**Background**

Furniture makers, instrument makers and restorers need a very small metal bench hand plane for spot smoothing: taking out a mill mark or a patch of torn grain where a full-size plane bridges the hollow. We are a small tool works and sell to people who keep a tool for life. We have general metal and wood machining, right-hand metric taps, and grinding and finishing. Local trade suppliers offer forging, several kinds of casting, sheet work, moulding, heat treatment, plating and standard hardware.

**Goals**

- Shavings at least 25 mm wide, and a clean surface on figured hardwood.
- Fingertip depth setting: edge from 0.5 mm inside the sole to 0.5 mm beyond it, at most 0.5 mm a turn, and at most two-thirds of a turn lost on reversing.
- Edge levelled by at least 1 degree each way at working depth.
- Opening ahead of the edge adjustable from 0.6 mm or less to 1.5 mm or more.
- Blade out for honing and back without tools, with at most 40 N from the thumb.
- At least 10 mm of blade to grind away.

**Constraints**

- 500 a year. Works cost below €140, for a €320 retail price.
- Fits a tool-chest compartment 165 x 45 x 95 mm. Mass at most 0.65 kg.
- Rear hand pushes with 100 N; front hand presses down with 60 N, also with the toe past the board's end.
- The depth control survives 0.3 N·m at the end of its travel.
- Unheated workshops: the body must not rust. It should survive a fall from a 0.9 m bench.
- Metric threads throughout.

**Design reasoning**

**What the hands and the wood ask**

The 100 N push enters at the rear handle, about 43 mm above its base, and leaves at the cutting edge. On a 45 degree bed, 100 x cos 45 = 71 N of it tries to drive the blade up the slope. The 60 N on the front handle matters most with the toe past the board's end, when the sole bends at its weakest place, the mouth. The third case is a user who turns the depth control hard against its stop.

**Bevel down, with a second plate on the blade**

A bevel-up blade on a low bed needs fewer pieces, but leaves only a fine mouth or a steeper edge, which is harder to push, to control figured grain. I choose bevel down at 45 degrees with a chipbreaker, whose lip curls the shaving 0.8 mm behind the edge. A 25 degree bevel leaves 20 degrees of clearance.

The iron is O1 tool steel at 60 HRC, 30 mm wide and 2.8 mm thick. Its slot starts in a 14.6 mm eye that passes the chipbreaker screw's head. From the bevel to the eye there are 13 mm to grind away.

**A mouth that opens and closes**

A bed cast in one with the body is cheapest, but fixes the gap. So the bed is a separate frog. It slides 0.7 mm each way on slotted holes, and the gap runs from 0.44 to 1.84 mm. Milled shoulders 29 mm apart guide its 28.95 mm flanks, which keeps it square within about 0.15 degrees.

The frog stands on a raised seat and on the sole behind the mouth, so it backs the iron to within 2 mm of the bevel. Two M4 screws at about 1 kN each hold 2 x 1000 x 0.15 = 300 N by friction, against the 100 N push.

**A body in bronze**

Grey iron is cheaper, but it rusts and thin cheeks crack when dropped. Phosphor bronze avoids the rust and is tougher. Milling the body from solid would start with a 146 x 38 x 27.5 mm block weighing 1.3 kg, most of it turned to chips, so the cost aim settles on sand casting. That asks for 1.5 degrees of draft, fillets and stock on the machined faces. The frog is cast the same way.

The mouth leaves only 3.3 mm of sole at each side. Strips 3 mm thick would see 60 N x 29 mm / 9.9 mm³ = 176 MPa. The cheeks, about 21 mm high there, bring this down to about 4 MPa. They peak at 27.5 mm and taper from 3.2 to 2.6 mm thick.

**Depth by wheel and yoke**

A screw lying along the bed would push the blade directly. Its wheel would have to sit between the rear handle's horn and the iron, where there are about 7 mm. Even with the plane stretched to 165 mm there would be about 18 mm, too little for a comfortable wheel.

Instead a 21.6 mm brass wheel runs on a fixed M6 x 1 stud ahead of the handle. A yoke carries its movement through the frog and the iron's slot to a window in the chipbreaker. The yoke's arms are 17.5 and 9 mm, so a turn moves the cutter 0.51 mm along the bed, or 0.36 mm in depth.

The chipbreaker screw's head stops in a recess in the frog after 1.5 mm each way, which is 1.06 mm of depth. At 0.3 N·m, thread and groove friction leave about 210 N in the yoke's fork. Its stem sees 210 x 15 / 18.4 = 171 MPa.

The play is 0.1 mm in the groove, 0.07 in the window and 0.03 at the pin. With the levers counted in, that is about a third of a turn, before the thread's own play.

**A clamp that a thumb can close**

A thumbscrew would clamp the blade, but is slow and never gives the same force twice. A lever cap hooks under a fixed screw, and a cam raises its upper end. The screw sets the force, 300 N. Nose and cam stand 28 and 36.5 mm from the screw, so the nose gets 170 N and the cam 130 N. Friction on the stack's two faces is 2 x 0.15 x 300 = 90 N, more than the 71 N from the cut, and the self-locking thread backs it up.

The cam has a round lobe 0.13 mm higher than its flat, and passes it 17 degrees before it is shut. A leaf spring lies between cam and chipbreaker, so that closing doesn't drag the setting. The slots in the cutter are 10 mm wide and the screw's head 9.4 mm, so the cutter lifts off over it.

With a smooth head, the chipbreaker screw would need a screwdriver at every honing, so its 14 mm rim is knurled for the fingers. A 25 N pinch at a friction of 0.5 gives 2 x 0.5 x 25 x 7 = 175 N·mm. Thread and head take about 1.5 N·mm for each newton of pull, so the screw draws up with about 115 N and grips the iron with 2 x 0.15 x 115 = 35 N. The closed clamp adds 0.15 x 300 = 45 N between iron and chipbreaker. Together that is 80 N, more than the 71 N from the cut. Freeing takes about 1.3 N·mm per newton, less than tightening. The head keeps its slot for a screw that has stuck.

**Handles**

Both handles are rosewood, each held by one M4 through-rod and a sunk brass nut. The rear one is routed with its grain along the sole, and a peg under its toe stops it twisting. The front one is turned. The push loads the rear rod with about 100 x 43 / 37 = 116 N, or 13 MPa.

**Making 500 a year**

The yoke, lever cap and cam lever could be investment cast, but three sets of tooling weigh heavily on 500 planes. They are milled from nickel silver bar, so their shapes are kept to what a cutter reaches from a few sides. The iron, chipbreaker and leaf spring are laser cut. The iron is then hardened and ground, and the other two are bent. Wheel, stud, special screws and nuts are turned from bar. Frog screws, washers, pins and rivet are bought.

**Order of assembly**

1. Set the handles on the body and bolt them down.
2. Pin the yoke in the frog, hold the wheel in its fork, and run the stud through the wheel into the frog with thread locker.
3. Lower the frog into the body 8 mm ahead of its place, so that the wheel clears the rear handle's horn. Slide it back and fit its washers and screws.
4. Screw chipbreaker and iron together and lay them on the frog, with the yoke's tip in the window.
5. Pin the cam lever and rivet the spring in the lever cap.
6. Drive the cap screw, hook the cap under it and fold the lever down.

**Check against the brief**

- Shaving width: met, 30 mm.
- Clean surface on figured wood: to be tested.
- Depth range: met, 1.06 mm each way. Per turn: met, 0.36 mm.
- Lost motion: met, about 0.41 turn, and 0.49 with the loosest thread.
- Levelling: met at working depth, about 1.5 degrees. There is less at the ends of travel, where the screw head runs into the recess's round ends.
- Opening: met, 0.44 to 1.84 mm.
- Honing without tools: to be tested. The cutter lifts out and goes back by hand, and by the workings above a 25 N pinch on the chipbreaker screw keeps the iron from slipping. The test must show that bare fingers get that grip on a rim only 2.3 mm high, and can free the screw again after long use. Thumb force: estimated at 30 N, to be tested.
- Grinding reserve: met, 13 mm.
- Compartment: met, just under 150 mm long, 38 wide, and 83 high with the iron drawn up.
- Mass: met, 0.58 kg.
- Hand loads: met in the body, the frog's screws, the clamp and the rear rod by the workings above. The rear handle's wood bends across its grain; to be tested.
- 0.3 N·m at the stop: 171 MPa in the yoke; to be tested on the assembly.
- Rust: met by the bronze body; the steel cutter still needs oil. Fall from the bench: to be tested.
- Metric threads: met.
- Cost: not costed. Sand castings, milled bar in place of casting tools, and bought hardware serve it, but suppliers' prices and our machining times at 500 a year must be added up against the €140 before release.

Three trade-offs remain. The cam doesn't snap home: the thumb must push it fully down, and load and friction hold it there. A steeper lobe would cost more thumb force than allowed. The right-hand stud thread sends the iron down when turned anticlockwise, which some users will find backwards. And because of the lost motion, the last move of every setting must be downward.

design.py (build123d, millimetres) builds the pieces and their assembly, and ends with product, the parts list, where each made piece names the folder of its shop programs. Its other words: bodies: what moves as one, the first standing still; joins: how the copies of a body hold; joints: a tree, each at 0 in the pose drawn; holds_by: the pair that keeps a setting, or hand, or load; lifted: off the floor for this move; stops: copies that meet at the end of a range; followers: pushed along until they touch; order: each copy with the way it comes from, and how far; show: about six seconds of the product at work; set: formed after fitting; pushed: stays until it is moved on; bends: pressed aside as the other moves; yearly: how many are made in a year; spec: the ratings, loads, sizes and flows of such a product.

FILE: design.py
from math import asin, atan2, cos, hypot, radians, sin, tan

from build123d import *


# Body: x runs from the heel's corners to the toe, and the sole is z = 0
WIDTH, SOLE, SIDE, HEEL, TOE, TAIL, TAIL_W = 38, 3, 125.5, -6.5, 129.5, -16.5, 17.5
CHEEK = [(4, 6.7), (12, 7.6), (22, 9.3), (31, 11.5), (41, 15), (47.5, 18.2), (56, 23.7), (62, 26.4), (69, 27.5),
         (78.5, 25.5), (89, 19.5), (99, 13.9), (105, 11.5), (113, 9.2), (121, 7.4)]
CHANNEL, CHEEK_EDGE, RIB_X, RIB_Z, RIB_T, PAD_D = 31.4, 0.8, 95.5, 11, 3.5, 21
DRAFT, FILLET, STOCK = 1.5, 1.5, 1.5  # of the castings
SEAT_X, SEAT_Z, TOE_SEAT_X, TOE_SEAT_R = (53.5, 64.5), 10, (66, 81), 3  # the frog bears on a raised seat and on the sole behind the mouth
WAY_W, WAY_PLAY, WAY_Z = 29, 0.05, 12.5  # both seats lie between shoulders that keep the frog square
MOUTH, MOUTH_W, MOUTH_LIP = (79, 86.6), 31.4, 1  # square-cornered
BOSS_X, BOSS_D, BOSS_Z, SOCKET_PLAY = -7, 9, 11, 0.5  # handle bosses and their sockets in the wood
PEG_X, PEG_D, PEG_Z = 16, 4, 5.5  # keeps the tote from twisting
M4, M4_PITCH, M4_CLEAR, M4_TAPPED, M4_DRILLED = 4, 0.7, 4.5, 7.3, 8.4  # ISO M4 holes in the body

# Bed: x (_S) runs up the frog's face from the sole, z (_N) stands square to it
BED_ANGLE, BED_X = 45, 81.5
BED = Plane((BED_X, 0, 0), x_dir=(-cos(radians(BED_ANGLE)), 0, sin(radians(BED_ANGLE))),
            z_dir=(sin(radians(BED_ANGLE)), 0, cos(radians(BED_ANGLE))))

# Frog
FROG_W, FROG_BACK, FROG_SHOULDER, FROG_TOP, FROG_T, FROG_EDGE, FROG_COVE = 30, 52.5, 71, 77.5, 6, 2.4, 8
WEB_W, WEB_DEPTH, WEB_TOP, WEB_BACK, WEB_Z, WEB_CORNER, WEB_ROUND, WEB_BLEND = 13.4, 9, 73.5, 40, 16, 3.5, 2.5, 2
FROG_STEP, FROG_FOOT, FROG_TOE = 67.5, 71, 5  # the foot that stands behind the mouth, and the bed's lower end
SCREW_X, SCREW_Y, POCKET_D, POCKET_Z, FROG_SLIDE = 59.5, 8.5, 10, 14, 0.7  # slots that set the mouth
FROG_SLOT = M4 + 2 * FROG_SLIDE - M4_CLEAR
FROG_SCREW_L, WASHER_T = 10, 0.8
RECESS_W, RECESS_DEPTH, WINDOW, WINDOW_W, WINDOW_R = 16, 2.6, (58, 69), 5.2, 1.5

# Depth adjuster
AXIS_Z, STUD_X, STUD_L, STUD_D, STUD_PITCH = 23, 40.5, 18.5, 6, 1
STUD_SEAT_D, SPIGOT_D, SPIGOT_PITCH, SPIGOT_L, SPIGOT_NECK = 8, 4, 0.5, 6, 0.9  # M4 x 0.5 into the frog
SPIGOT_TAPPED, SPIGOT_DRILLED = 6.8, 7.6
WHEEL_D, WHEEL_L, RIM_W, HUB_D, GROOVE_D, FLANGE_W, DISH_D, DISH_DEPTH = 21.6, 15, 5, 12.4, 9, 1.7, 19.2, 1.2
KNURL_TEETH, KNURL_DEPTH, BAND_GAP, BAND_DEPTH, LEAD_IN = 112, 0.25, 0.7, 0.8, 0.6  # straight knurl, DIN 82 RAA 0.6
PIVOT, YOKE_PIN_D, YOKE_PIN_L, YOKE_HUB_D = (33, 40.5), 2, 12, 5.4
PIN_SPOT_D = 2.5  # a spot face starts the pin's hole square in the cast web
YOKE_BACK = [(28.7, 23), (28.4, 29), (27.1, 35.5), (27, 39), (29, 41), (33, 41.5)]
YOKE_FRONT = [(33, 40), (31.2, 36.5), (31.3, 30), (31.6, 23)]
BALL_X, BALL_D, FORK_W, FORK_GAP, ARCH_Z, STEM_W, YOKE_BLEND = 30.3, 5.6, 15.2, 9.4, 29.5, 4.8, 2
TIP_S, TIP_N, TIP_D, TIP_NECK, TIP_ROOT = 62.5, 3.3, 3, 2.4, 5.2  # the yoke's tapered arm and its tip in the chipbreaker
TIP_W, TIP_STEP = 3.4, 1.5  # the tip is narrower than the stem, so that the cutter can swing on it
RIB_ROOM, RELIEF_R = 1.5, 0.5  # the yoke's shoulders stand clear of the frog's cast ribs
YOKE_RELIEFS = ((-WEB_DEPTH - RIB_ROOM, STEM_W), (TIP_N - TIP_STEP, TIP_W))
GROOVE_PLAY, TIP_PLAY, PIN_PLAY, PRESS, STROKE = 0.1, 0.07, 0.03, 0.02, 1.5
GROOVE_AT = WHEEL_L - FLANGE_W - BALL_D - GROOVE_PLAY
WHEEL_X = BALL_X - GROOVE_AT - (BALL_D + GROOVE_PLAY) / 2

# Cutter, on the bed
IRON_W, IRON_T, IRON_SHOULDER, IRON_CORNER, IRON_TOP, IRON_TOP_W = 30, 2.8, 92, 112, 113.5, 20.5
BEVEL, SLOT, SLOT_W, EYE_D = 25, (24, 88), 10, 14.6
BREAKER_T, BREAKER_SHOULDER, BREAKER_CORNER, BREAKER_TOP, BREAKER_TOP_W = 2, 65, 88.5, 90, 18.5
HUMP_S, HUMP_H, HUMP_RISE, HUMP_FALL, HUMP_R = 7, 1.4, 6, 10, 3  # the chipbreaker arches over the iron to its lip
LIP_SPRING = 3  # degrees that the free lip is bent further: it stands 0.5 proud, and its screw presses it on with 40 N
SET_BACK, LIP_ANGLE, UNDERCUT, PASS_L, YOKE_WINDOW_W = 0.8, 30, 3, 14, 7
BREAKER_SCREW_S, BREAKER_SCREW_D, BREAKER_PITCH, BREAKER_SCREW_L = 48.5, 6, 0.75, 6.3  # M6 x 0.75: a fine pitch, for the thin chipbreaker
BREAKER_HEAD_D, BREAKER_HEAD_T, BREAKER_NECK = 14, 2.3, 1.5
BREAKER_TEETH = 72  # the wheel's knurl; an even number, so that a crest meets either end of the frog's recess
EDGE = -IRON_T / tan(radians(BED_ANGLE))
STACK, LIP_S, HUMP_ROOT = IRON_T + BREAKER_T, EDGE + SET_BACK, HUMP_S + HUMP_H / tan(radians(HUMP_RISE))
HUMP_TOP = STACK + HUMP_H - (HUMP_R + BREAKER_T / 2) * (cos(radians(HUMP_FALL - HUMP_RISE) / 2) / cos(radians(HUMP_FALL + HUMP_RISE) / 2) - 1)

# Clamp, on the bed
CAP_W, CAP_UNDER, CAP_TOP, CAP_SHOULDER, CAP_END = 29, 8.2, 12.3, 37, 78.5
NECK_S, NECK_W, LUG_S, LUG_W, END_W, FORK_SLOT = 63, 13.2, 74, 14.4, 11.6, 7
NOSE, NOSE_PAD, NOSE_T, NOSE_END, KEY_W, KEY_D, KEY_L = 5, 4, 1.2, 29, 5.3, 10, 8  # nose and keyhole
CAP_SCREW_S, CAP_HEAD_D, CAP_HEAD_T = 35, 9.4, 3
CAP_SCREW_D, CAP_PITCH, CAP_SCREW_L, CAP_THREAD_L, CAP_TAPPED, CAP_DRILLED = 5, 0.8, 19, 9, 8.2, 9.5  # ISO M5
CAM_S, CAM_N, CAM_PIN_D, CAM_PIN_L, CAM_W, CAM_FLAT = 71.5, (CAP_UNDER + CAP_TOP) / 2, 2.5, 14, 6.8, (-3.1, 2.8)
LOBE_R, CAM_PRESS = 2, 0.01  # the pin is only lightly pressed, for the thin lugs
CAM_LOW, CAM_STOP, LEVER_OPEN = 2.6, 2.9, 108  # the cam's low side, and the slot's end that stops the open lever
PADDLE_S, PADDLE_D, PADDLE_BLEND = 87, 10.8, 6
PADDLE_OVER = [(75, 12.4), (79, 12.7), (84.5, 13.2), (88, 12.5), (90.8, 10.6), (92.4, 7.6)]
PADDLE_UNDER = [(91.2, 7.2), (89.4, 9.8), (86, 11.3), (81, 10.9), (76.5, 8.5)]
SPRING_T, SPRING_W, SPRING_ENDS, SPRING_KNEE, SPRING_ANGLE, SPRING_R = 0.5, 6.6, (46.5, 80), 65, 20, 4
SPRING_GROOVE, SPRING_SEAT, SPRING_FREE_ANGLE = 44.5, 9, 15  # free, the tongue stands 1.5 nearer the cap than it sits
RIVET_S, RIVET_D, RIVET_HOLE, RIVET_HEAD = 50, 2, 2.1, 3.5  # DIN 661
RIVET_ANGLE = 82  # a stock countersink, into which the 75 degree head spreads as it is set
RIVET_SINK = RIVET_HEAD / 2 / tan(radians(RIVET_ANGLE / 2))
SPRING_ROOT = SPRING_KNEE - (SPRING_SEAT - SPRING_T - STACK) / tan(radians(SPRING_ANGLE))
YOKE_BORE, CAM_BORE = YOKE_PIN_D + PIN_PLAY, CAM_PIN_D + PIN_PLAY

# Handles
TOTE_W, TOTE_ROUND, TOTE_EDGE, TOE_R, TOTE_X, TOTE_LEAN, TOTE_NUT_Z = 17, 8, 0.8, 8.5, -6, 12, 66
TOTE_BACK = [(-15, -2), (-17.8, 10), (-18.4, 21), (-16.4, 31.5), (-13, 39), (-8.6, 46), (-5.8, 52), (-5.8, 57.5),
             (-9, 63), (-14.5, 66.8), (-26, 73)]
TOTE_FRONT = [(30, 62), (20.5, 49.5), (12.2, 39.3), (7, 31.5), (4.9, 23), (6.2, 15.5), (10.5, 11), (21.5, 9.5)]
TOTE_CROWN = [(-24, 68), (-17, 70.6), (-12, 71), (-4.8, 70.2), (1, 68.2), (6.5, 64.8), (12, 60), (17, 53.8), (26, 42)]
KNOB_X, KNOB_Z, KNOB_H, KNOB_FOOT_D = 115.5, 5.5, 33.5, 15
KNOB = [(9.3, 4), (8.3, 8), (6.6, 12.3), (8.6, 16.3), (13.4, 20.3), (16, 26), (13.2, 31), (8.5, 33)]
NUT_D, NUT_SEAT_D, DRIVE_W, DRIVE_DEPTH, CHAMFER = 8.4, 8.6, 1.5, 1.2, 0.4
NUT_L, NUT_TAPPED, NUT_DRILLED, ROD_IN, ROD_IN_NUT, ROD_THREAD, ROD_HOLE = 13, 9, 10, 6, 5.5, 8, 5

TOTE_AXIS = Plane((TOTE_X, 0, BOSS_Z), x_dir=(cos(radians(TOTE_LEAN)), 0, -sin(radians(TOTE_LEAN))),
                  z_dir=(sin(radians(TOTE_LEAN)), 0, cos(radians(TOTE_LEAN))))
KNOB_AXIS = Plane((KNOB_X, 0, BOSS_Z))
TOTE_SEAT = round((TOTE_NUT_Z - BOSS_Z) / cos(radians(TOTE_LEAN))) - NUT_L
KNOB_SEAT = KNOB_Z + KNOB_H - BOSS_Z - NUT_L
STUD_AXIS = Plane((STUD_X, 0, AXIS_Z), x_dir=(0, 1, 0), z_dir=(-1, 0, 0))
CAP_AXIS = Plane(BED.from_local_coords((CAP_SCREW_S, 0, 0)), z_dir=BED.z_dir)
UP, DOWN = (Align.CENTER, Align.CENTER, Align.MIN), (Align.CENTER, Align.CENTER, Align.MAX)


def on_bed(s, n):
    """A point of the bed in the side view."""
    point = BED.from_local_coords((s, 0, n))
    return point.X, point.Z


def tapped(place, d, pitch, depth, drilled):
    """A blind tapped hole, down from place."""
    core = (d - pitch) / 2
    with BuildPart(mode=Mode.PRIVATE) as hole:
        with BuildSketch(Plane.XZ):
            Polygon((0, 1), (0, -drilled - core * tan(radians(20))), (core, -drilled), (core, -depth), (d / 2, -depth), (d / 2, 1), align=None)
        revolve()
    return place.location * hole.part


def sole_plan():
    with BuildSketch() as plan:
        with BuildLine():
            w = WIDTH / 2
            ThreePointArc((0, w), (HEEL, 0), (0, -w))
            Line((0, -w), (SIDE, -w))
            ThreePointArc((SIDE, -w), (TOE, 0), (SIDE, w))
            Line((SIDE, w), (0, w))
        make_face()
        with Locations((TAIL + TAIL_W, 0)):
            SlotOverall(2 * TAIL_W, TAIL_W)
        fillet([v for v in plan.vertices() if abs(abs(v.Y) - TAIL_W / 2) < 0.01 and v.X > HEEL], 2)
    return plan.sketch


def cheek_side():
    with BuildSketch(mode=Mode.PRIVATE) as side:
        with BuildLine():
            hump = Spline(CHEEK)
            TangentArc(CHEEK[0], (0, SOLE), tangent=-(hump % 0))
            TangentArc(CHEEK[-1], (SIDE, SOLE), tangent=hump % 1)
            Line((0, SOLE), (SIDE, SOLE))
        make_face()
    return side.sketch


def body_casting(width):
    """Sole, cheeks, frog seats, throat, rib and knob pad, before the outline is cut."""
    top, low, lean = SEAT_Z + STOCK, SOLE + STOCK, tan(radians(DRAFT))
    with BuildPart() as casting:
        with BuildSketch(Plane.XZ.offset(-width / 2)):
            add(cheek_side())
        extrude(amount=width)
        fillet([e for e in casting.edges() if e.geom_type != GeomType.LINE], CHEEK_EDGE)
        with Locations((SIDE / 2, 0, SOLE)):
            Box(SIDE + 50, width, SOLE + STOCK, align=DOWN)
        with BuildPart(mode=Mode.SUBTRACT) as inside:
            with BuildSketch(Plane.XZ) as floor:
                ramp = MOUTH[0] - 0.5
                Polygon((-30, SOLE), (SEAT_X[0] - 0.5, SOLE), (SEAT_X[0], top), (SEAT_X[1], top), (SEAT_X[1] + 0.5, low),
                        (ramp - low + MOUTH_LIP, low), (ramp, MOUTH_LIP), (MOUTH[1], MOUTH_LIP), (MOUTH[1] + SOLE - MOUTH_LIP, SOLE),
                        (RIB_X - RIB_T / 2 - 0.5, SOLE), (RIB_X - RIB_T / 2, RIB_Z), (RIB_X + RIB_T / 2, RIB_Z), (RIB_X + RIB_T / 2 + 0.5, SOLE),
                        (140, SOLE), (140, 40), (-30, 40), align=None)
                fillet(floor.vertices().filter_by_position(Axis.X, 0, SIDE), FILLET + 0.2)
            extrude(amount=WIDTH, both=True)
            with BuildSketch(Plane.YZ.offset(-30)):
                Polygon((-CHANNEL / 2, 0), (CHANNEL / 2, 0), (CHANNEL / 2 + 41 * lean, 41), (-CHANNEL / 2 - 41 * lean, 41), align=None)
            extrude(amount=170, mode=Mode.INTERSECT)
            fillet([e for e in inside.edges() if abs(e.center().Y) > 1 and e.center().Z < top + 1], FILLET)
        with Locations((KNOB_X, 0, SOLE)):
            Cone(PAD_D / 2, PAD_D / 2 - KNOB_Z + SOLE, KNOB_Z - SOLE, align=UP)
    return casting.part


def make_body():
    with BuildPart() as body:
        add(body_casting(WIDTH))
        extrude(sole_plan(), 30, mode=Mode.INTERSECT)
        with Locations((SEAT_X[0] - 5, 0, SEAT_Z)):
            Box(25, WAY_W, 20, align=(Align.MIN, Align.CENTER, Align.MIN), mode=Mode.SUBTRACT)
        with BuildSketch(Plane.XY.offset(SOLE)):
            with Locations((sum(TOE_SEAT_X) / 2, 0)):
                RectangleRounded(TOE_SEAT_X[1] - TOE_SEAT_X[0], WAY_W, TOE_SEAT_R)
        extrude(amount=SEAT_Z, mode=Mode.SUBTRACT)
        with Locations((sum(MOUTH) / 2, 0)):
            Box(MOUTH[1] - MOUTH[0], MOUTH_W, SEAT_Z, align=UP, mode=Mode.SUBTRACT)
        with Locations((BOSS_X, 0, SOLE), (KNOB_X, 0, SOLE)):
            Cylinder(BOSS_D / 2, BOSS_Z - SOLE, align=UP)
        with Locations((PEG_X, 0, SOLE)):
            Cylinder(PEG_D / 2, PEG_Z - SOLE, align=UP)
        for place in (TOTE_AXIS, KNOB_AXIS, *(Plane((SCREW_X, y, SEAT_Z)) for y in (-SCREW_Y, SCREW_Y))):
            add(tapped(place, M4, M4_PITCH, M4_TAPPED, M4_DRILLED), mode=Mode.SUBTRACT)
    return body.part


def frog_plan():
    """The frog's face, seen square to the bed."""
    w = FROG_W / 2
    with BuildSketch() as plan:
        with BuildLine():
            Polyline((FROG_SHOULDER, w), (FROG_TOE, w), (FROG_TOE, -w), (FROG_SHOULDER, -w))
            ThreePointArc((FROG_SHOULDER, -w), (FROG_TOP, 0), (FROG_SHOULDER, w))
        make_face()
    return plan.sketch


def frog_casting():
    """The wedge with its web, drafted from the middle plane, with stock on the bed, base, foot, sides and ends."""
    half = FROG_W / 2 + STOCK
    with BuildPart() as casting:
        for y, thick in ((0, FROG_T), (half, FROG_EDGE)):
            draft = y * tan(radians(DRAFT))
            stock, back, under = STOCK + 0.5 - draft, FROG_BACK - 0.4 + draft, BED_X - thick * 2 ** 0.5
            base, foot, toe = SEAT_Z - stock, SOLE - stock, FROG_TOE - stock
            with BuildSketch(Plane.XZ.offset(y)) as side:
                Polygon(on_bed(FROG_TOP + STOCK - draft, stock), on_bed(FROG_TOP + STOCK - draft, -thick), (back, under - back), (back, base),
                        (FROG_STEP + 0.5 + draft, base), (FROG_FOOT + draft, foot), (BED_X - toe * 2 ** 0.5 + foot, foot), on_bed(toe, stock), align=None)
                fillet(side.vertices().sort_by_distance((back, under - back))[0], FROG_COVE)
                fillet(side.vertices().sort_by_distance((FROG_STEP, base))[0], WEB_BLEND)
        loft(ruled=True)
        with BuildSketch(Plane.XZ) as web:
            knee = BED_X - WEB_DEPTH * 2 ** 0.5 - WEB_BACK
            Polygon(on_bed(WEB_TOP, -1), on_bed(WEB_TOP, -WEB_DEPTH), (WEB_BACK, knee), (WEB_BACK, WEB_Z),
                    (FROG_BACK + 3, SEAT_Z + 2), on_bed(WEB_TOP / 2, -1), align=None)
            fillet([v for v in web.vertices() if v.X < FROG_BACK and v.X + v.Y < BED_X - WEB_DEPTH], WEB_CORNER)
        with BuildPart(mode=Mode.PRIVATE) as rib:
            add(extrude(web.sketch, WEB_W / 2, taper=DRAFT, mode=Mode.PRIVATE))
            fillet(rib.faces().sort_by(Axis.Y)[0].edges(), WEB_ROUND)
        add(rib.part)
        fillet([e for e in casting.edges(Select.NEW) if e.center().Y < -1], WEB_BLEND)
        mirror(about=Plane.XZ)
    return casting.part


def make_frog():
    with BuildPart() as frog:
        add(frog_casting())
        with BuildSketch(BED):
            add(frog_plan())
        extrude(amount=-40, mode=Mode.INTERSECT)
        with Locations((FROG_STEP, 0, SEAT_Z)):
            Box(20, WIDTH, SEAT_Z, align=(Align.MAX, Align.CENTER, Align.MAX), mode=Mode.SUBTRACT)
        split(bisect_by=Plane.XY.offset(SOLE))
        with BuildSketch(Plane.XY.offset(WAY_Z)):  # the flanks that run between the body's shoulders
            Rectangle(2 * BED_X, WIDTH)
            Rectangle(2 * BED_X, WAY_W - WAY_PLAY, mode=Mode.SUBTRACT)
        extrude(amount=-WAY_Z, mode=Mode.SUBTRACT)
        for z, d, depth in ((POCKET_Z, POCKET_D, 20), (SEAT_Z, M4_CLEAR, 5)):
            with BuildSketch(Plane.XY.offset(z)):
                with Locations((SCREW_X, -SCREW_Y), (SCREW_X, SCREW_Y)):
                    SlotCenterToCenter(FROG_SLOT, d)
            extrude(amount=depth, mode=Mode.SUBTRACT)
        with BuildSketch(BED):  # the recess's ends stop the chipbreaker screw's head
            with Locations((BREAKER_SCREW_S, 0)):
                SlotOverall(BREAKER_HEAD_D + 2 * STROKE, RECESS_W)
        extrude(amount=-RECESS_DEPTH, mode=Mode.SUBTRACT)
        for top, n in ((WINDOW[1], 0), (FROG_TOP + 5, -FROG_T)):
            with BuildSketch(BED.offset(n)):
                with Locations(((WINDOW[0] + top) / 2, 0)):
                    RectangleRounded(top - WINDOW[0], WINDOW_W, WINDOW_R)
            extrude(amount=-WEB_DEPTH - 1 - n, mode=Mode.SUBTRACT)
        with Locations(STUD_AXIS):
            Cylinder(STUD_SEAT_D / 2, 2, align=UP, mode=Mode.SUBTRACT)
        add(tapped(STUD_AXIS, SPIGOT_D, SPIGOT_PITCH, SPIGOT_TAPPED, SPIGOT_DRILLED), mode=Mode.SUBTRACT)
        add(tapped(CAP_AXIS, CAP_SCREW_D, CAP_PITCH, CAP_TAPPED, CAP_DRILLED), mode=Mode.SUBTRACT)
        with Locations(Plane.XZ * Pos(PIVOT)):
            Cylinder((YOKE_PIN_D - PRESS) / 2, FROG_W, mode=Mode.SUBTRACT)
        with Locations(Plane.XZ.offset(YOKE_PIN_L / 2) * Pos(PIVOT)):
            Cylinder(PIN_SPOT_D / 2, FROG_W, align=UP, mode=Mode.SUBTRACT)
    return frog.part


def turned(section, slotted=None, width=DRIVE_W, depth=DRIVE_DEPTH):
    """Revolves a half section (radius, z) about z; slotted is the height of a face with a screwdriver slot."""
    with BuildPart(mode=Mode.PRIVATE) as piece:
        with BuildSketch(Plane.XZ):
            add(section)
        revolve()
        if slotted:
            with Locations((0, 0, slotted)):
                Box(20, width, 2 * depth, mode=Mode.SUBTRACT)
    return piece.part


def stud_section():
    r, end, neck, c = STUD_D / 2, SPIGOT_D / 2, SPIGOT_D / 2 - 0.7 * SPIGOT_PITCH, CHAMFER
    with BuildSketch(mode=Mode.PRIVATE) as section:
        Polygon((0, -SPIGOT_L), (end - c, -SPIGOT_L), (end, c - SPIGOT_L), (end, -SPIGOT_NECK), (neck, -SPIGOT_NECK), (neck, 0),
                (r - LEAD_IN, 0), (r, LEAD_IN), (r, STUD_L - 2 * c), (r - 2 * c, STUD_L), (0, STUD_L), align=None)
    return section.sketch


def make_stud():
    return turned(stud_section(), STUD_L)

def wheel_section():
    r, hub, groove, bore, c = WHEEL_D / 2, HUB_D / 2, GROOVE_D / 2, STUD_D / 2, CHAMFER
    band, flange = (RIM_W - BAND_GAP) / 2, WHEEL_L - FLANGE_W
    with BuildSketch(mode=Mode.PRIVATE) as section:
        Polygon((bore, DISH_DEPTH + LEAD_IN), (bore + LEAD_IN, DISH_DEPTH), (DISH_D / 2 - DISH_DEPTH, DISH_DEPTH), (DISH_D / 2, 0), (r - c, 0), (r, c),
                (r, band), (r - BAND_DEPTH, band), (r - BAND_DEPTH, RIM_W - band), (r, RIM_W - band), (r, RIM_W - c), (r - c, RIM_W),
                (hub, RIM_W), (hub, GROOVE_AT), (groove, GROOVE_AT), (groove, flange), (hub, flange), (hub, WHEEL_L - c), (hub - c, WHEEL_L),
                (bore + LEAD_IN, WHEEL_L), (bore, WHEEL_L - LEAD_IN), align=None)
        fillet(section.vertices().sort_by_distance((DISH_D / 2 - DISH_DEPTH, DISH_DEPTH))[0], 2)
    return section.sketch


def make_depth_wheel():
    with BuildPart() as wheel:
        add(turned(wheel_section()))
        with BuildSketch():  # straight knurl on both bands
            with PolarLocations(WHEEL_D / 2, KNURL_TEETH, 180 / KNURL_TEETH):
                Polygon((0, -KNURL_DEPTH), (0, KNURL_DEPTH), (-KNURL_DEPTH, 0), align=None)
        extrude(amount=RIM_W, mode=Mode.SUBTRACT)
    return wheel.part

def yoke_side():
    hub, tip = Vector(PIVOT), Vector(on_bed(TIP_S, TIP_N))
    across = (tip - hub).normalized().rotate(Axis.Z, 90) / 2
    with BuildSketch(mode=Mode.PRIVATE) as side:
        with BuildLine():
            back, front = Spline(YOKE_BACK), Spline(YOKE_FRONT)
            Line(back @ 1, front @ 0)
            Line(front @ 1, back @ 0)
        make_face()
        with Locations((BALL_X, AXIS_Z)):
            Circle(BALL_D / 2)
        with Locations(PIVOT):
            Circle(YOKE_HUB_D / 2)
        with Locations(tip):
            Circle(TIP_D / 2)
        Polygon(hub - across * TIP_ROOT, tip - across * TIP_NECK, tip + across * TIP_NECK, hub + across * TIP_ROOT, align=None)
        fillet([v for v in side.vertices() if len({e.geom_type for e in side.edges() if v in e.vertices()}) > 1], YOKE_BLEND)
    return side.sketch


def yoke_front():
    """The wishbone, in y and z."""
    with BuildSketch(mode=Mode.PRIVATE) as front:
        with Locations((0, ARCH_Z)):
            Rectangle(STEM_W, 25, align=(Align.CENTER, Align.MIN))
        with Locations((0, ARCH_Z - 10)):
            SlotCenterToCenter(20, FORK_W, rotation=90)
            fillet([v for v in front.vertices() if ARCH_Z + 1 < v.Y < ARCH_Z + FORK_W], YOKE_BLEND)
            SlotCenterToCenter(20, FORK_GAP, rotation=90, mode=Mode.SUBTRACT)
    return front.sketch


def make_yoke():
    with BuildPart() as yoke:
        with BuildSketch(Plane.XZ):
            add(yoke_side())
            with Locations(PIVOT):
                Circle(YOKE_BORE / 2, mode=Mode.SUBTRACT)
        extrude(amount=FORK_W, both=True)
        with BuildSketch(Plane.YZ):
            add(yoke_front())
        extrude(amount=BED_X, mode=Mode.INTERSECT)
        with BuildSketch(Plane(BED.origin, x_dir=BED.z_dir, z_dir=BED.x_dir)):  # shoulders and tip are relieved along the bed
            with Locations([(n, width / 2) for n, width in YOKE_RELIEFS]):
                RectangleRounded(2 * WEB_DEPTH, FORK_W, RELIEF_R, align=Align.MIN)
            mirror(about=Plane.XZ)
        extrude(amount=FROG_TOP, mode=Mode.SUBTRACT)
    return yoke.part


def blade_plan(start, shoulder, corner, top, top_w):
    """Outline of the iron or the chipbreaker: parallel sides, tapered shoulders and an arched top."""
    w = IRON_W / 2
    with BuildSketch(mode=Mode.PRIVATE) as plan:
        with BuildLine():
            Polyline((corner, top_w / 2), (shoulder, w), (start, w), (start, -w), (shoulder, -w), (corner, -top_w / 2))
            ThreePointArc((corner, -top_w / 2), (top, 0), (corner, top_w / 2))
        make_face()
        fillet(plan.vertices().group_by(Axis.X)[-1], 1)
    return plan.sketch


def iron_plan():
    with BuildSketch(mode=Mode.PRIVATE) as plan:
        add(blade_plan(EDGE, IRON_SHOULDER, IRON_CORNER, IRON_TOP, IRON_TOP_W))
        with Locations((sum(SLOT) / 2, 0)):
            SlotCenterToCenter(SLOT[1] - SLOT[0], SLOT_W, mode=Mode.SUBTRACT)
        with Locations((SLOT[0], 0)):
            Circle(EYE_D / 2, mode=Mode.SUBTRACT)
    return plan.sketch


def make_iron():
    with BuildPart() as iron:
        extrude(iron_plan(), IRON_T)
        with BuildSketch(Plane.XZ):
            Polygon((EDGE, IRON_T), (EDGE, 0), (EDGE + IRON_T / tan(radians(BEVEL)), 0), align=None)
        extrude(amount=IRON_W, both=True, mode=Mode.SUBTRACT)
    return iron.part


def breaker_plan(start):
    with BuildSketch(mode=Mode.PRIVATE) as plan:
        add(blade_plan(start, BREAKER_SHOULDER, BREAKER_CORNER, BREAKER_TOP, BREAKER_TOP_W))
        with Locations((CAP_SCREW_S, 0)):
            SlotOverall(PASS_L, SLOT_W, mode=Mode.SUBTRACT)
        with Locations((TIP_S, 0)):
            Rectangle(TIP_D + TIP_PLAY, YOKE_WINDOW_W, mode=Mode.SUBTRACT)
    return plan.sketch


def make_chipbreaker():
    """As screwed to the iron. The lip is ground sharp and undercut, so that only its front edge bears."""
    middle, start, reach = IRON_T + BREAKER_T / 2, LIP_S - 1, HUMP_S - LIP_S
    with BuildPart() as breaker:
        with BuildSketch(Plane.XZ):
            with BuildLine():
                FilletPolyline((start, middle + HUMP_H - (HUMP_S - start) * tan(radians(HUMP_FALL))), (HUMP_S, middle + HUMP_H),
                               (HUMP_ROOT, middle), (BREAKER_TOP + 1, middle), radius=HUMP_R + BREAKER_T / 2)
            trace(line_width=BREAKER_T)
            Polygon((LIP_S, IRON_T), (HUMP_S, IRON_T + reach * tan(radians(UNDERCUT))), (HUMP_S, 0), (start - 1, 0), (start - 1, 2 * STACK),
                    (HUMP_S, IRON_T + reach * tan(radians(LIP_ANGLE))), align=None, mode=Mode.SUBTRACT)
        extrude(amount=IRON_W, both=True)
        extrude(breaker_plan(start), 2 * STACK, mode=Mode.INTERSECT)
        with Locations((BREAKER_SCREW_S, 0, STACK)):
            Hole(BREAKER_SCREW_D / 2)
    return breaker.part


def breaker_screw_section():
    r, head, neck, c = BREAKER_SCREW_D / 2, BREAKER_HEAD_D / 2, BREAKER_SCREW_D / 2 - 0.7 * BREAKER_PITCH, CHAMFER
    with BuildSketch(mode=Mode.PRIVATE) as section:
        Polygon((0, -BREAKER_SCREW_L), (r - 0.6, -BREAKER_SCREW_L), (r, 0.6 - BREAKER_SCREW_L), (r, -BREAKER_NECK), (neck, -BREAKER_NECK), (neck, 0), (head, 0),
                (head, BREAKER_HEAD_T - c), (head - c, BREAKER_HEAD_T), (0, BREAKER_HEAD_T), align=None)
    return section.sketch


def make_chipbreaker_screw():
    with BuildPart() as screw:
        add(turned(breaker_screw_section(), BREAKER_HEAD_T))
        with BuildSketch():  # straight knurl, for bare fingers
            with PolarLocations(BREAKER_HEAD_D / 2, BREAKER_TEETH, 180 / BREAKER_TEETH):
                Polygon((0, -KNURL_DEPTH), (0, KNURL_DEPTH), (-KNURL_DEPTH, 0), align=None)
        extrude(amount=BREAKER_HEAD_T, mode=Mode.SUBTRACT)
    return screw.part


def cap_plan():
    with BuildSketch(mode=Mode.PRIVATE) as plan:
        with BuildLine():
            Polyline((NOSE, 0), (NOSE, CAP_W / 2), (CAP_SHOULDER, CAP_W / 2))
            ThreePointArc((CAP_SHOULDER, CAP_W / 2), (NECK_S, NECK_W / 2), (LUG_S, LUG_W / 2))
            Polyline((LUG_S, LUG_W / 2), (CAP_END, END_W / 2), (CAP_END, 0), (NOSE, 0))
        make_face()
        mirror(about=Plane.XZ)
        with Locations((CAP_SCREW_S - KEY_L / 2, 0)):
            SlotCenterToCenter(KEY_L, KEY_W, mode=Mode.SUBTRACT)
        with Locations((CAP_SCREW_S - KEY_L, 0)):
            Circle(KEY_D / 2, mode=Mode.SUBTRACT)
    return plan.sketch


def cap_side():
    with BuildSketch(mode=Mode.PRIVATE) as side:
        with BuildLine():
            Polyline((NOSE_END, CAP_UNDER), (CAP_END, CAP_UNDER), (CAP_END, CAP_TOP), (NOSE_END, CAP_TOP))
            TangentArc((NOSE_END, CAP_TOP), (NOSE, HUMP_TOP + NOSE_T), tangent=(-1, 0))
            Polyline((NOSE, HUMP_TOP + NOSE_T), (NOSE, HUMP_TOP), (NOSE + NOSE_PAD, HUMP_TOP))
            TangentArc((NOSE_END, CAP_UNDER), (NOSE + NOSE_PAD, HUMP_TOP), tangent=(-1, 0))
        make_face()
    return side.sketch


def make_lever_cap():
    with BuildPart() as cap:
        extrude(cap_plan(), CAP_TOP)
        with BuildSketch(Plane.XZ):
            add(cap_side())
        extrude(amount=CAP_W, both=True, mode=Mode.INTERSECT)
        with BuildSketch():  # groove for the spring
            with Locations((SPRING_GROOVE, 0)):
                RectangleRounded(CAP_END, FORK_SLOT, 2, align=(Align.MIN, Align.CENTER))
        extrude(amount=SPRING_SEAT, mode=Mode.SUBTRACT)
        with Locations((CAM_S - CAM_STOP, 0, 0)):
            Box(20, FORK_SLOT, CAP_TOP, align=(Align.MIN, Align.CENTER, Align.MIN), mode=Mode.SUBTRACT)
        with Locations(Plane.XZ * Pos(CAM_S, CAM_N)):
            Cylinder((CAM_PIN_D - CAM_PRESS) / 2, CAP_W, mode=Mode.SUBTRACT)
        with Locations((RIVET_S, 0, CAP_TOP)):
            CounterSinkHole(RIVET_HOLE / 2, RIVET_HEAD / 2, counter_sink_angle=RIVET_ANGLE)
    return cap.part


def cam_side():
    """The flat lies on the spring; the round lobe ahead of it stands 0.13 higher, and the cam passes over it in closing."""
    flat = STACK + SPRING_T
    with BuildSketch(mode=Mode.PRIVATE) as side:
        with BuildLine():
            heel, toe, nose, top = (CAM_S + CAM_FLAT[1], flat), (CAM_S + CAM_FLAT[0], flat), (CAM_S - CAM_LOW, CAM_N), (CAM_S - 0.4, CAP_TOP)
            FilletPolyline(heel, toe, nose, radius=LOBE_R)
            RadiusArc(nose, top, 2.3)
            over = Spline(top, *PADDLE_OVER)
            under = Spline(*PADDLE_UNDER, heel)
            Line(over @ 1, under @ 0)
        make_face()
        fillet(side.vertices().sort_by_distance(heel)[0], 0.5)
    return side.sketch


def cam_plan():
    with BuildSketch(mode=Mode.PRIVATE) as plan:
        with Locations((PADDLE_S, 0)):
            Circle(PADDLE_D / 2)
            Rectangle(PADDLE_S - CAM_S + 5, CAM_W, align=(Align.MAX, Align.CENTER))
        fillet([v for v in plan.vertices() if CAM_S < v.X < PADDLE_S], PADDLE_BLEND)
    return plan.sketch


def make_cam_lever():
    with BuildPart() as cam:
        extrude(cam_plan(), 2 * CAP_TOP)
        with BuildSketch(Plane.XZ):
            add(cam_side())
            with Locations((CAM_S, CAM_N)):
                Circle(CAM_BORE / 2, mode=Mode.SUBTRACT)
        extrude(amount=PADDLE_D, both=True, mode=Mode.INTERSECT)
    return cam.part


def make_leaf_spring():
    low, high = STACK + SPRING_T / 2, SPRING_SEAT - SPRING_T / 2
    with BuildPart() as spring:
        with BuildSketch(Plane.XZ):
            with BuildLine():
                FilletPolyline((SPRING_ENDS[0], high), (SPRING_ROOT, high), (SPRING_KNEE, low), (SPRING_ENDS[1], low), radius=SPRING_R + SPRING_T / 2)
            trace(line_width=SPRING_T)
        extrude(amount=SPRING_W / 2, both=True)
        with Locations((RIVET_S, 0, SPRING_SEAT)):
            Hole(RIVET_HOLE / 2)
    return spring.part


def make_rivet():
    """Countersunk rivet, as set."""
    r, head, grip = RIVET_D / 2, RIVET_HEAD / 2, CAP_TOP - SPRING_SEAT + SPRING_T
    return turned(Polygon((0, 0), (0, -grip - 1), (head - 0.2, -grip - 1), (head - 0.2, -grip), (r, -grip), (r, RIVET_SINK * (r / head - 1)), (head, 0), align=None))


def cap_screw_section():
    r, head, neck = CAP_SCREW_D / 2, CAP_HEAD_D / 2, CAP_SCREW_D / 2 - 0.6
    with BuildSketch(mode=Mode.PRIVATE) as section:
        with BuildLine():
            Polyline((0, CAP_HEAD_T), (0, -CAP_SCREW_L), (neck, -CAP_SCREW_L), (r, 0.6 - CAP_SCREW_L), (r, 0), (head, 0), (head, 0.6))
            TangentArc((0, CAP_HEAD_T), (head, 0.6), tangent=(1, 0))
        make_face()
    return section.sketch


def make_cap_screw():
    return turned(cap_screw_section(), CAP_HEAD_T)


def tote_side():
    """The grip's back and front, drawn on past the base and the crown."""
    with BuildSketch(mode=Mode.PRIVATE) as side:
        with BuildLine():
            back, front = Spline(TOTE_BACK), Spline(TOTE_FRONT, tangents=[(-0.6, -0.8), (1, 0)])
            toe = TangentArc(front @ 1, front @ 1 + (TOE_R, -TOE_R), tangent=(1, 0))
            Polyline(toe @ 1, toe @ 1 - (0, 5), back @ 0)
            Polyline(back @ 1, (-20, 85), (20, 85), front @ 0)
        make_face()
    return side.sketch


def tote_crown():
    """What lies under the crown and over the base."""
    with BuildSketch(mode=Mode.PRIVATE) as under:
        with BuildLine():
            crown = Spline(TOTE_CROWN)
            Polyline(crown @ 1, (35, 30), (35, SOLE), (-25, SOLE), (-25, 60), crown @ 0)
        make_face()
    return under.sketch


def make_tote():
    with BuildPart() as tote:
        with BuildSketch(Plane.XZ.offset(-TOTE_W / 2)):
            add(tote_side())
        extrude(amount=TOTE_W)
        fillet([e for e in tote.edges() if e.geom_type != GeomType.LINE], TOTE_ROUND)
        with BuildSketch(Plane.XZ.offset(-TOTE_W)):
            add(tote_crown())
        extrude(amount=2 * TOTE_W, mode=Mode.INTERSECT)
        fillet(tote.faces().sort_by(Axis.Z)[-1].edges(), TOTE_EDGE)
        for x, d, z in ((BOSS_X, BOSS_D, BOSS_Z), (PEG_X, PEG_D, PEG_Z)):
            with Locations((x, 0, z + SOCKET_PLAY)):
                Cylinder((d + SOCKET_PLAY) / 2, z, align=DOWN, mode=Mode.SUBTRACT)
        with Locations(TOTE_AXIS.offset(TOTE_SEAT)):
            Cylinder(ROD_HOLE / 2, TOTE_SEAT + 1, align=DOWN, mode=Mode.SUBTRACT)
            Cylinder(NUT_SEAT_D / 2, 2 * NUT_L, align=UP, mode=Mode.SUBTRACT)
    return tote.part


def knob_section():
    with BuildSketch(mode=Mode.PRIVATE) as section:
        with BuildLine():
            outside = Spline((KNOB_FOOT_D / 2, 0), *KNOB, (NUT_SEAT_D / 2, KNOB_H))
            Polyline(outside @ 1, (0, KNOB_H), (0, 0), outside @ 0)
        make_face()
    return section.sketch


def make_knob():
    with BuildPart() as knob:
        add(turned(knob_section()))
        Cylinder((BOSS_D + SOCKET_PLAY) / 2, BOSS_Z + SOCKET_PLAY - KNOB_Z, align=UP, mode=Mode.SUBTRACT)
        with Locations((0, 0, KNOB_H)):
            CounterBoreHole(ROD_HOLE / 2, NUT_SEAT_D / 2, NUT_L)
    return knob.part


def nut_section():
    r, c = NUT_D / 2, CHAMFER
    with BuildSketch(mode=Mode.PRIVATE) as section:
        Polygon((0, 0), (r - c, 0), (r, c), (r, NUT_L - c), (r - c, NUT_L), (0, NUT_L), align=None)
    return section.sketch


def make_handle_nut():
    with BuildPart() as nut:
        add(turned(nut_section(), NUT_L))
        add(tapped(Plane.YX, M4, M4_PITCH, NUT_TAPPED, NUT_DRILLED), mode=Mode.SUBTRACT)
    return nut.part


def make_rod(seat):
    with BuildPart() as rod:
        Cylinder(M4 / 2, ROD_IN + seat + ROD_IN_NUT, align=UP)
        chamfer(rod.edges().filter_by(GeomType.CIRCLE), CHAMFER)
    return rod.part


def make_tote_rod():
    return make_rod(TOTE_SEAT)


def make_knob_rod():
    return make_rod(KNOB_SEAT)


def make_frog_screw():
    """ISO 1207 cheese head screw M4 x 10."""
    return turned(Polygon((0, -FROG_SCREW_L), (M4 / 2, -FROG_SCREW_L), (M4 / 2, 0), (3.5, 0), (3.5, 2.6), (0, 2.6), align=None), 2.6, 1.2, 1.1)


def make_washer():
    """ISO 7089 M4."""
    with BuildPart() as washer:
        Cylinder(4.5, WASHER_T, align=UP)
        Hole(2.15)
    return washer.part


def make_pin(d, length):
    """ISO 2338 or ISO 8734."""
    with BuildPart() as pin:
        Cylinder(d / 2, length, align=UP)
        chamfer(pin.edges().filter_by(GeomType.CIRCLE), d / 10)
    return pin.part


def wheel_turn(feed):
    """Degrees of the wheel that slide the cutter up the bed by feed, with the play taken up."""
    way = 1 if feed > 0 else -1
    pivot = BED.to_local_coords(Vector(PIVOT[0], 0, PIVOT[1]))
    tip, ball = (TIP_S - pivot.X, TIP_N - pivot.Z), (BALL_X - PIVOT[0], PIVOT[1] - AXIS_Z)
    swing = asin((tip[0] + feed + way * TIP_PLAY / 2) / hypot(*tip)) - atan2(*tip)
    return 360 / STUD_PITCH * (hypot(*ball) * sin(atan2(*ball) + swing) - ball[0] + way * GROOVE_PLAY / 2)

if __name__ == "__main__":
    bed, nut, screw, washer = BED.location, make_handle_nut(), make_frog_screw(), make_washer()
    assembly = Compound(children=[
        Location() * make_body(),  # Body-1
        Location() * make_frog(),  # Frog-1
        *[Pos(SCREW_X, y, POCKET_Z) * washer for y in (-SCREW_Y, SCREW_Y)],  # Washer
        *[Pos(SCREW_X, y, POCKET_Z + WASHER_T) * screw for y in (-SCREW_Y, SCREW_Y)],  # Frog screw
        STUD_AXIS.location * Rot(Z=90) * make_stud(),  # Stud-1
        Pos(WHEEL_X, 0, AXIS_Z) * Rot(Y=90) * make_depth_wheel(),  # Depth wheel-1
        Location() * make_yoke(),  # Yoke-1
        Pos(PIVOT[0], YOKE_PIN_L / 2, PIVOT[1]) * Rot(X=90) * make_pin(YOKE_PIN_D, YOKE_PIN_L),  # Yoke pin-1
        bed * make_iron(),  # Iron-1
        bed * make_chipbreaker(),  # Chipbreaker-1
        bed * Pos(BREAKER_SCREW_S, 0, 0) * Rot(X=180) * make_chipbreaker_screw(),  # Chipbreaker screw-1
        bed * Pos(CAP_SCREW_S, 0, CAP_TOP) * make_cap_screw(),  # Cap screw-1
        bed * make_lever_cap(),  # Lever cap-1
        bed * make_cam_lever(),  # Cam lever-1
        bed * Pos(CAM_S, CAM_PIN_L / 2, CAM_N) * Rot(X=90) * make_pin(CAM_PIN_D, CAM_PIN_L),  # Cam pin-1
        bed * make_leaf_spring(),  # Leaf spring-1
        bed * Pos(RIVET_S, 0, CAP_TOP) * make_rivet(),  # Rivet-1
        Location() * make_tote(),  # Tote-1
        TOTE_AXIS.offset(-ROD_IN).location * make_tote_rod(),  # Tote rod-1
        TOTE_AXIS.offset(TOTE_SEAT).location * Rot(Z=-30) * nut,  # Handle nut-1
        Pos(KNOB_X, 0, KNOB_Z) * make_knob(),  # Knob-1
        KNOB_AXIS.offset(-ROD_IN).location * make_knob_rod(),  # Knob rod-1
        KNOB_AXIS.offset(KNOB_SEAT).location * Rot(Z=30) * nut,  # Handle nut-2
    ])

CAST, WHITE, BRASS, STEEL = "phosphor bronze", "nickel silver", "brass C360", "free-cutting steel 11SMnPb30"
POLISHED, AS_CAST = "#d8d2c4 polished metal", "#5c524a cast metal"  # the frog's machined bed and sides are bright
NORMAL, UP_BED = list(BED.z_dir), list(BED.x_dir)


def made(folder, material, finish, *threads, **more):
    return {"folder": folder, "material": material, "finish": finish, "threads": list(threads), **more}


def thread(male, d, pitch, axis, start, end):
    return {"male": male, "d": d, "pitch": pitch, "from": list(axis.offset(start).origin), "to": list(axis.offset(end).origin)}


def rod_threads(seat):
    length = ROD_IN + seat + ROD_IN_NUT
    return thread(True, M4, M4_PITCH, Plane.XY, 0, ROD_THREAD), thread(True, M4, M4_PITCH, Plane.XY, length - ROD_THREAD, length)


product = {
    "name": "No. 1 smoothing plane",
    "yearly": 500,

    "pieces": {
        "Body": made("body", CAST, POLISHED, *(thread(False, M4, M4_PITCH, axis, 0, -M4_TAPPED) for axis in (TOTE_AXIS, KNOB_AXIS)), inside=AS_CAST),
        "Frog": made("frog", CAST, AS_CAST, thread(False, SPIGOT_D, SPIGOT_PITCH, STUD_AXIS, 0, -SPIGOT_TAPPED),
                     thread(False, CAP_SCREW_D, CAP_PITCH, CAP_AXIS, 0, -CAP_TAPPED)),
        "Washer": {"bought": "ISO7089 M4"},
        "Frog screw": {"bought": "slotted cheese head screw ISO 1207 M4x10", "material": "steel", "finish": "blackened steel", "grams": 1.5,
                       "threads": [thread(True, M4, M4_PITCH, Plane.XY, 0, -FROG_SCREW_L)]},
        "Stud": made("stud", BRASS, "brass", thread(True, SPIGOT_D, SPIGOT_PITCH, Plane.XY, -SPIGOT_L, -SPIGOT_NECK), thread(True, STUD_D, STUD_PITCH, Plane.XY, 0, STUD_L)),
        "Depth wheel": made("depth_wheel", BRASS, "brass", thread(False, STUD_D, STUD_PITCH, Plane.XY, DISH_DEPTH, WHEEL_L)),
        "Yoke": made("yoke", WHITE, POLISHED),
        "Yoke pin": {"bought": "hardened dowel pin ISO 8734 2x12", "material": "bearing steel 100Cr6", "finish": "steel", "grams": 0.3},
        "Iron": made("iron", "tool steel O1", "steel"),
        "Chipbreaker": made("chipbreaker", "steel C45", "steel", thread(False, BREAKER_SCREW_D, BREAKER_PITCH, Plane((BREAKER_SCREW_S, 0, 0)), IRON_T, STACK)),
        "Chipbreaker screw": made("chipbreaker_screw", STEEL, "blackened steel", thread(True, BREAKER_SCREW_D, BREAKER_PITCH, Plane.XY, -BREAKER_SCREW_L, -BREAKER_NECK)),
        "Cap screw": made("cap_screw", BRASS, "brass", thread(True, CAP_SCREW_D, CAP_PITCH, Plane.XY, -CAP_SCREW_L, CAP_THREAD_L - CAP_SCREW_L)),
        "Lever cap": made("lever_cap", WHITE, POLISHED),
        "Cam lever": made("cam_lever", WHITE, POLISHED),
        "Cam pin": {"bought": "ISO2338 2.5x14", "material": "stainless steel 303", "finish": POLISHED},
        "Leaf spring": made("leaf_spring", "phosphor bronze", "phosphor bronze", flexible=True),
        "Rivet": {"bought": "countersunk solid rivet DIN 661 2x6", "material": "brass C260", "finish": "brass", "grams": 0.2, "set": True},
        "Tote": made("tote", "rosewood", "rosewood"),
        "Tote rod": made("tote_rod", "mild steel S235", "blackened steel", *rod_threads(TOTE_SEAT)),
        "Knob": made("knob", "rosewood", "rosewood"),
        "Knob rod": made("knob_rod", "mild steel S235", "blackened steel", *rod_threads(KNOB_SEAT)),
        "Handle nut": made("handle_nut", BRASS, "brass", thread(False, M4, M4_PITCH, Plane.XY, 0, NUT_TAPPED)),
    },
    "bodies": {"frame": ["Body-1"], "wheel": ["Depth wheel-1"], "yoke": ["Yoke-1"], "cam": ["Cam lever-1"],
               "cutter": ["Iron-1", "Chipbreaker-1", "Chipbreaker screw-1"],
               # The cap only hooks under its screw and lifts off once the lever is open
               "frog": ["Frog-1", "Stud-1", "Yoke pin-1", "Cap screw-1", "Lever cap-1", "Cam pin-1", "Leaf spring-1", "Rivet-1"]},
    "joins": [["Yoke pin-1", "Frog-1", "press"], ["Cam pin-1", "Lever cap-1", "press"],
              ["Stud-1", "Frog-1", "glue"],  # screwed home with thread locker
              ["Rivet-1", "Leaf spring-1", "stake"], ["Rivet-1", "Lever cap-1", "stake"]],
    "joints": [
        {"name": "mouth", "type": "slide", "on": "frame", "moves": "frog", "at": [SCREW_X, 0, SEAT_Z], "axis": [1, 0, 0], "range": [-FROG_SLIDE, FROG_SLIDE],
         "holds_by": ["Frog-1", "Body-1"]},
        {"name": "depth", "type": "screw", "on": "frog", "moves": "wheel", "at": [STUD_X, 0, AXIS_Z], "axis": [1, 0, 0], "pitch": STUD_PITCH,
         "range": [wheel_turn(-STROKE), wheel_turn(STROKE)], "lifted": True},
        {"name": "rock", "type": "hinge", "on": "frog", "moves": "yoke", "at": [PIVOT[0], 0, PIVOT[1]], "axis": [0, -1, 0], "range": [-10, 10]},
        # The cutter can also be tapped about 1.5 degrees either way to level its edge
        {"name": "feed", "type": "slide", "on": "frog", "moves": "cutter", "at": [BED_X, 0, 0], "axis": UP_BED, "range": [-STROKE, STROKE],
         "holds_by": ["Chipbreaker-1", "Leaf spring-1"]},
        # The clamp is drawn just touching; a further fifth of a turn of the cap screw springs the cap to 300 N (430 N as the lobe passes)
        {"name": "lever", "type": "hinge", "on": "frog", "moves": "cam", "at": list(BED.from_local_coords((CAM_S, 0, CAM_N))), "axis": [0, 1, 0],
         "range": [0, LEVER_OPEN], "holds_by": ["Cam lever-1", "Leaf spring-1"]},
    ],
    "followers": [{"joint": "rock", "between": ["Yoke-1", "Depth wheel-1"], "pushed": True},
                  {"joint": "feed", "between": ["Chipbreaker-1", "Yoke-1"], "pushed": True}],
    "stops": [{"joint": "feed", "at": at, "between": ["Chipbreaker screw-1", "Frog-1"]} for at in (-STROKE, STROKE)]
             + [{"joint": "mouth", "at": at, "between": ["Frog-1", "Frog screw-1"]} for at in (-FROG_SLIDE, FROG_SLIDE)]
             + [{"joint": "lever", "at": LEVER_OPEN, "between": ["Cam lever-1", "Lever cap-1"]}],
    "bends": [["Leaf spring-1", "Cam lever-1"]],
    "order": [
        {"put": ["Body-1"]},
        {"put": ["Tote-1", "Knob-1"], "from": [0, 0, 1], "travel": 30},
        {"group": "tote bolt", "steps": [{"put": ["Tote rod-1"]}, {"put": ["Handle nut-1"], "from": list(TOTE_AXIS.z_dir), "travel": 10}]},
        {"put": ["@tote bolt"], "from": list(TOTE_AXIS.z_dir), "travel": 70},
        {"group": "knob bolt", "steps": [{"put": ["Knob rod-1"]}, {"put": ["Handle nut-2"], "from": [0, 0, 1], "travel": 10}]},
        {"put": ["@knob bolt"], "from": [0, 0, 1], "travel": 40},
        {"group": "frog", "steps": [
            {"put": ["Frog-1"]},
            {"put": ["Yoke-1"], "from": list(-BED.z_dir), "travel": 25},
            {"put": ["Yoke pin-1"], "from": [0, -1, 0], "travel": 25},
            {"put": ["Depth wheel-1"], "from": [0, 0, -1], "travel": 25},
            {"put": ["Stud-1"], "from": [-1, 0, 0], "travel": 30}]},  # run through the wheel, then driven home by its slot
        {"put": ["@frog"], "path": [[0, 0, 2], [8, 0, 0], [0, 0, 70]]},
        {"put": ["Washer-1", "Washer-2"], "from": [0, 0, 1], "travel": 25},
        {"put": ["Frog screw-1", "Frog screw-2"], "from": [0, 0, 1], "travel": 30},
        {"group": "cutter", "steps": [
            {"put": ["Iron-1"]},
            {"put": ["Chipbreaker-1"], "from": NORMAL, "travel": 10},
            {"put": ["Chipbreaker screw-1"], "from": list(-BED.z_dir), "travel": 12}]},
        {"put": ["@cutter"], "path": [list(BED.z_dir * 8), [0, 0, 60]]},
        {"group": "cap", "steps": [
            {"put": ["Lever cap-1"]},
            {"put": ["Cam lever-1"], "from": NORMAL, "travel": 15},
            {"put": ["Cam pin-1"], "from": [0, -1, 0], "travel": 20},
            {"put": ["Leaf spring-1"], "from": list(-BED.z_dir), "travel": 10},
            {"put": ["Rivet-1"], "from": NORMAL, "travel": 10}]},
        {"put": ["Cap screw-1"], "from": NORMAL, "travel": 25},
        {"put": ["@cap"], "path": [list(BED.x_dir * KEY_L), list(BED.z_dir * 25)]},
    ],
    "show": [{"move": {"lever": LEVER_OPEN}, "seconds": 1}, {"move": {"lever": 0}, "seconds": 1},
             {"move": {"depth": 1080}, "seconds": 2}, {"move": {"depth": -180}, "seconds": 2}],
    "spec": {"size": [None, WIDTH, 82], "grams": 580,
             "work": [{"drive": "depth", "by": "finger", "out": "feed", "travel": 2 * STROKE, "newtons": 90}],
             "loads": [{"on": "Tote-1", "newtons": 100, "way": [1, 0, -0.3], "at": [-8, 0, 46]}, {"on": "Knob-1", "newtons": 60, "way": [0, 0, -1]},
                       {"joint": "lever", "newtons": 40}, {"joint": "depth", "newton_metres": 0.3}]},
}
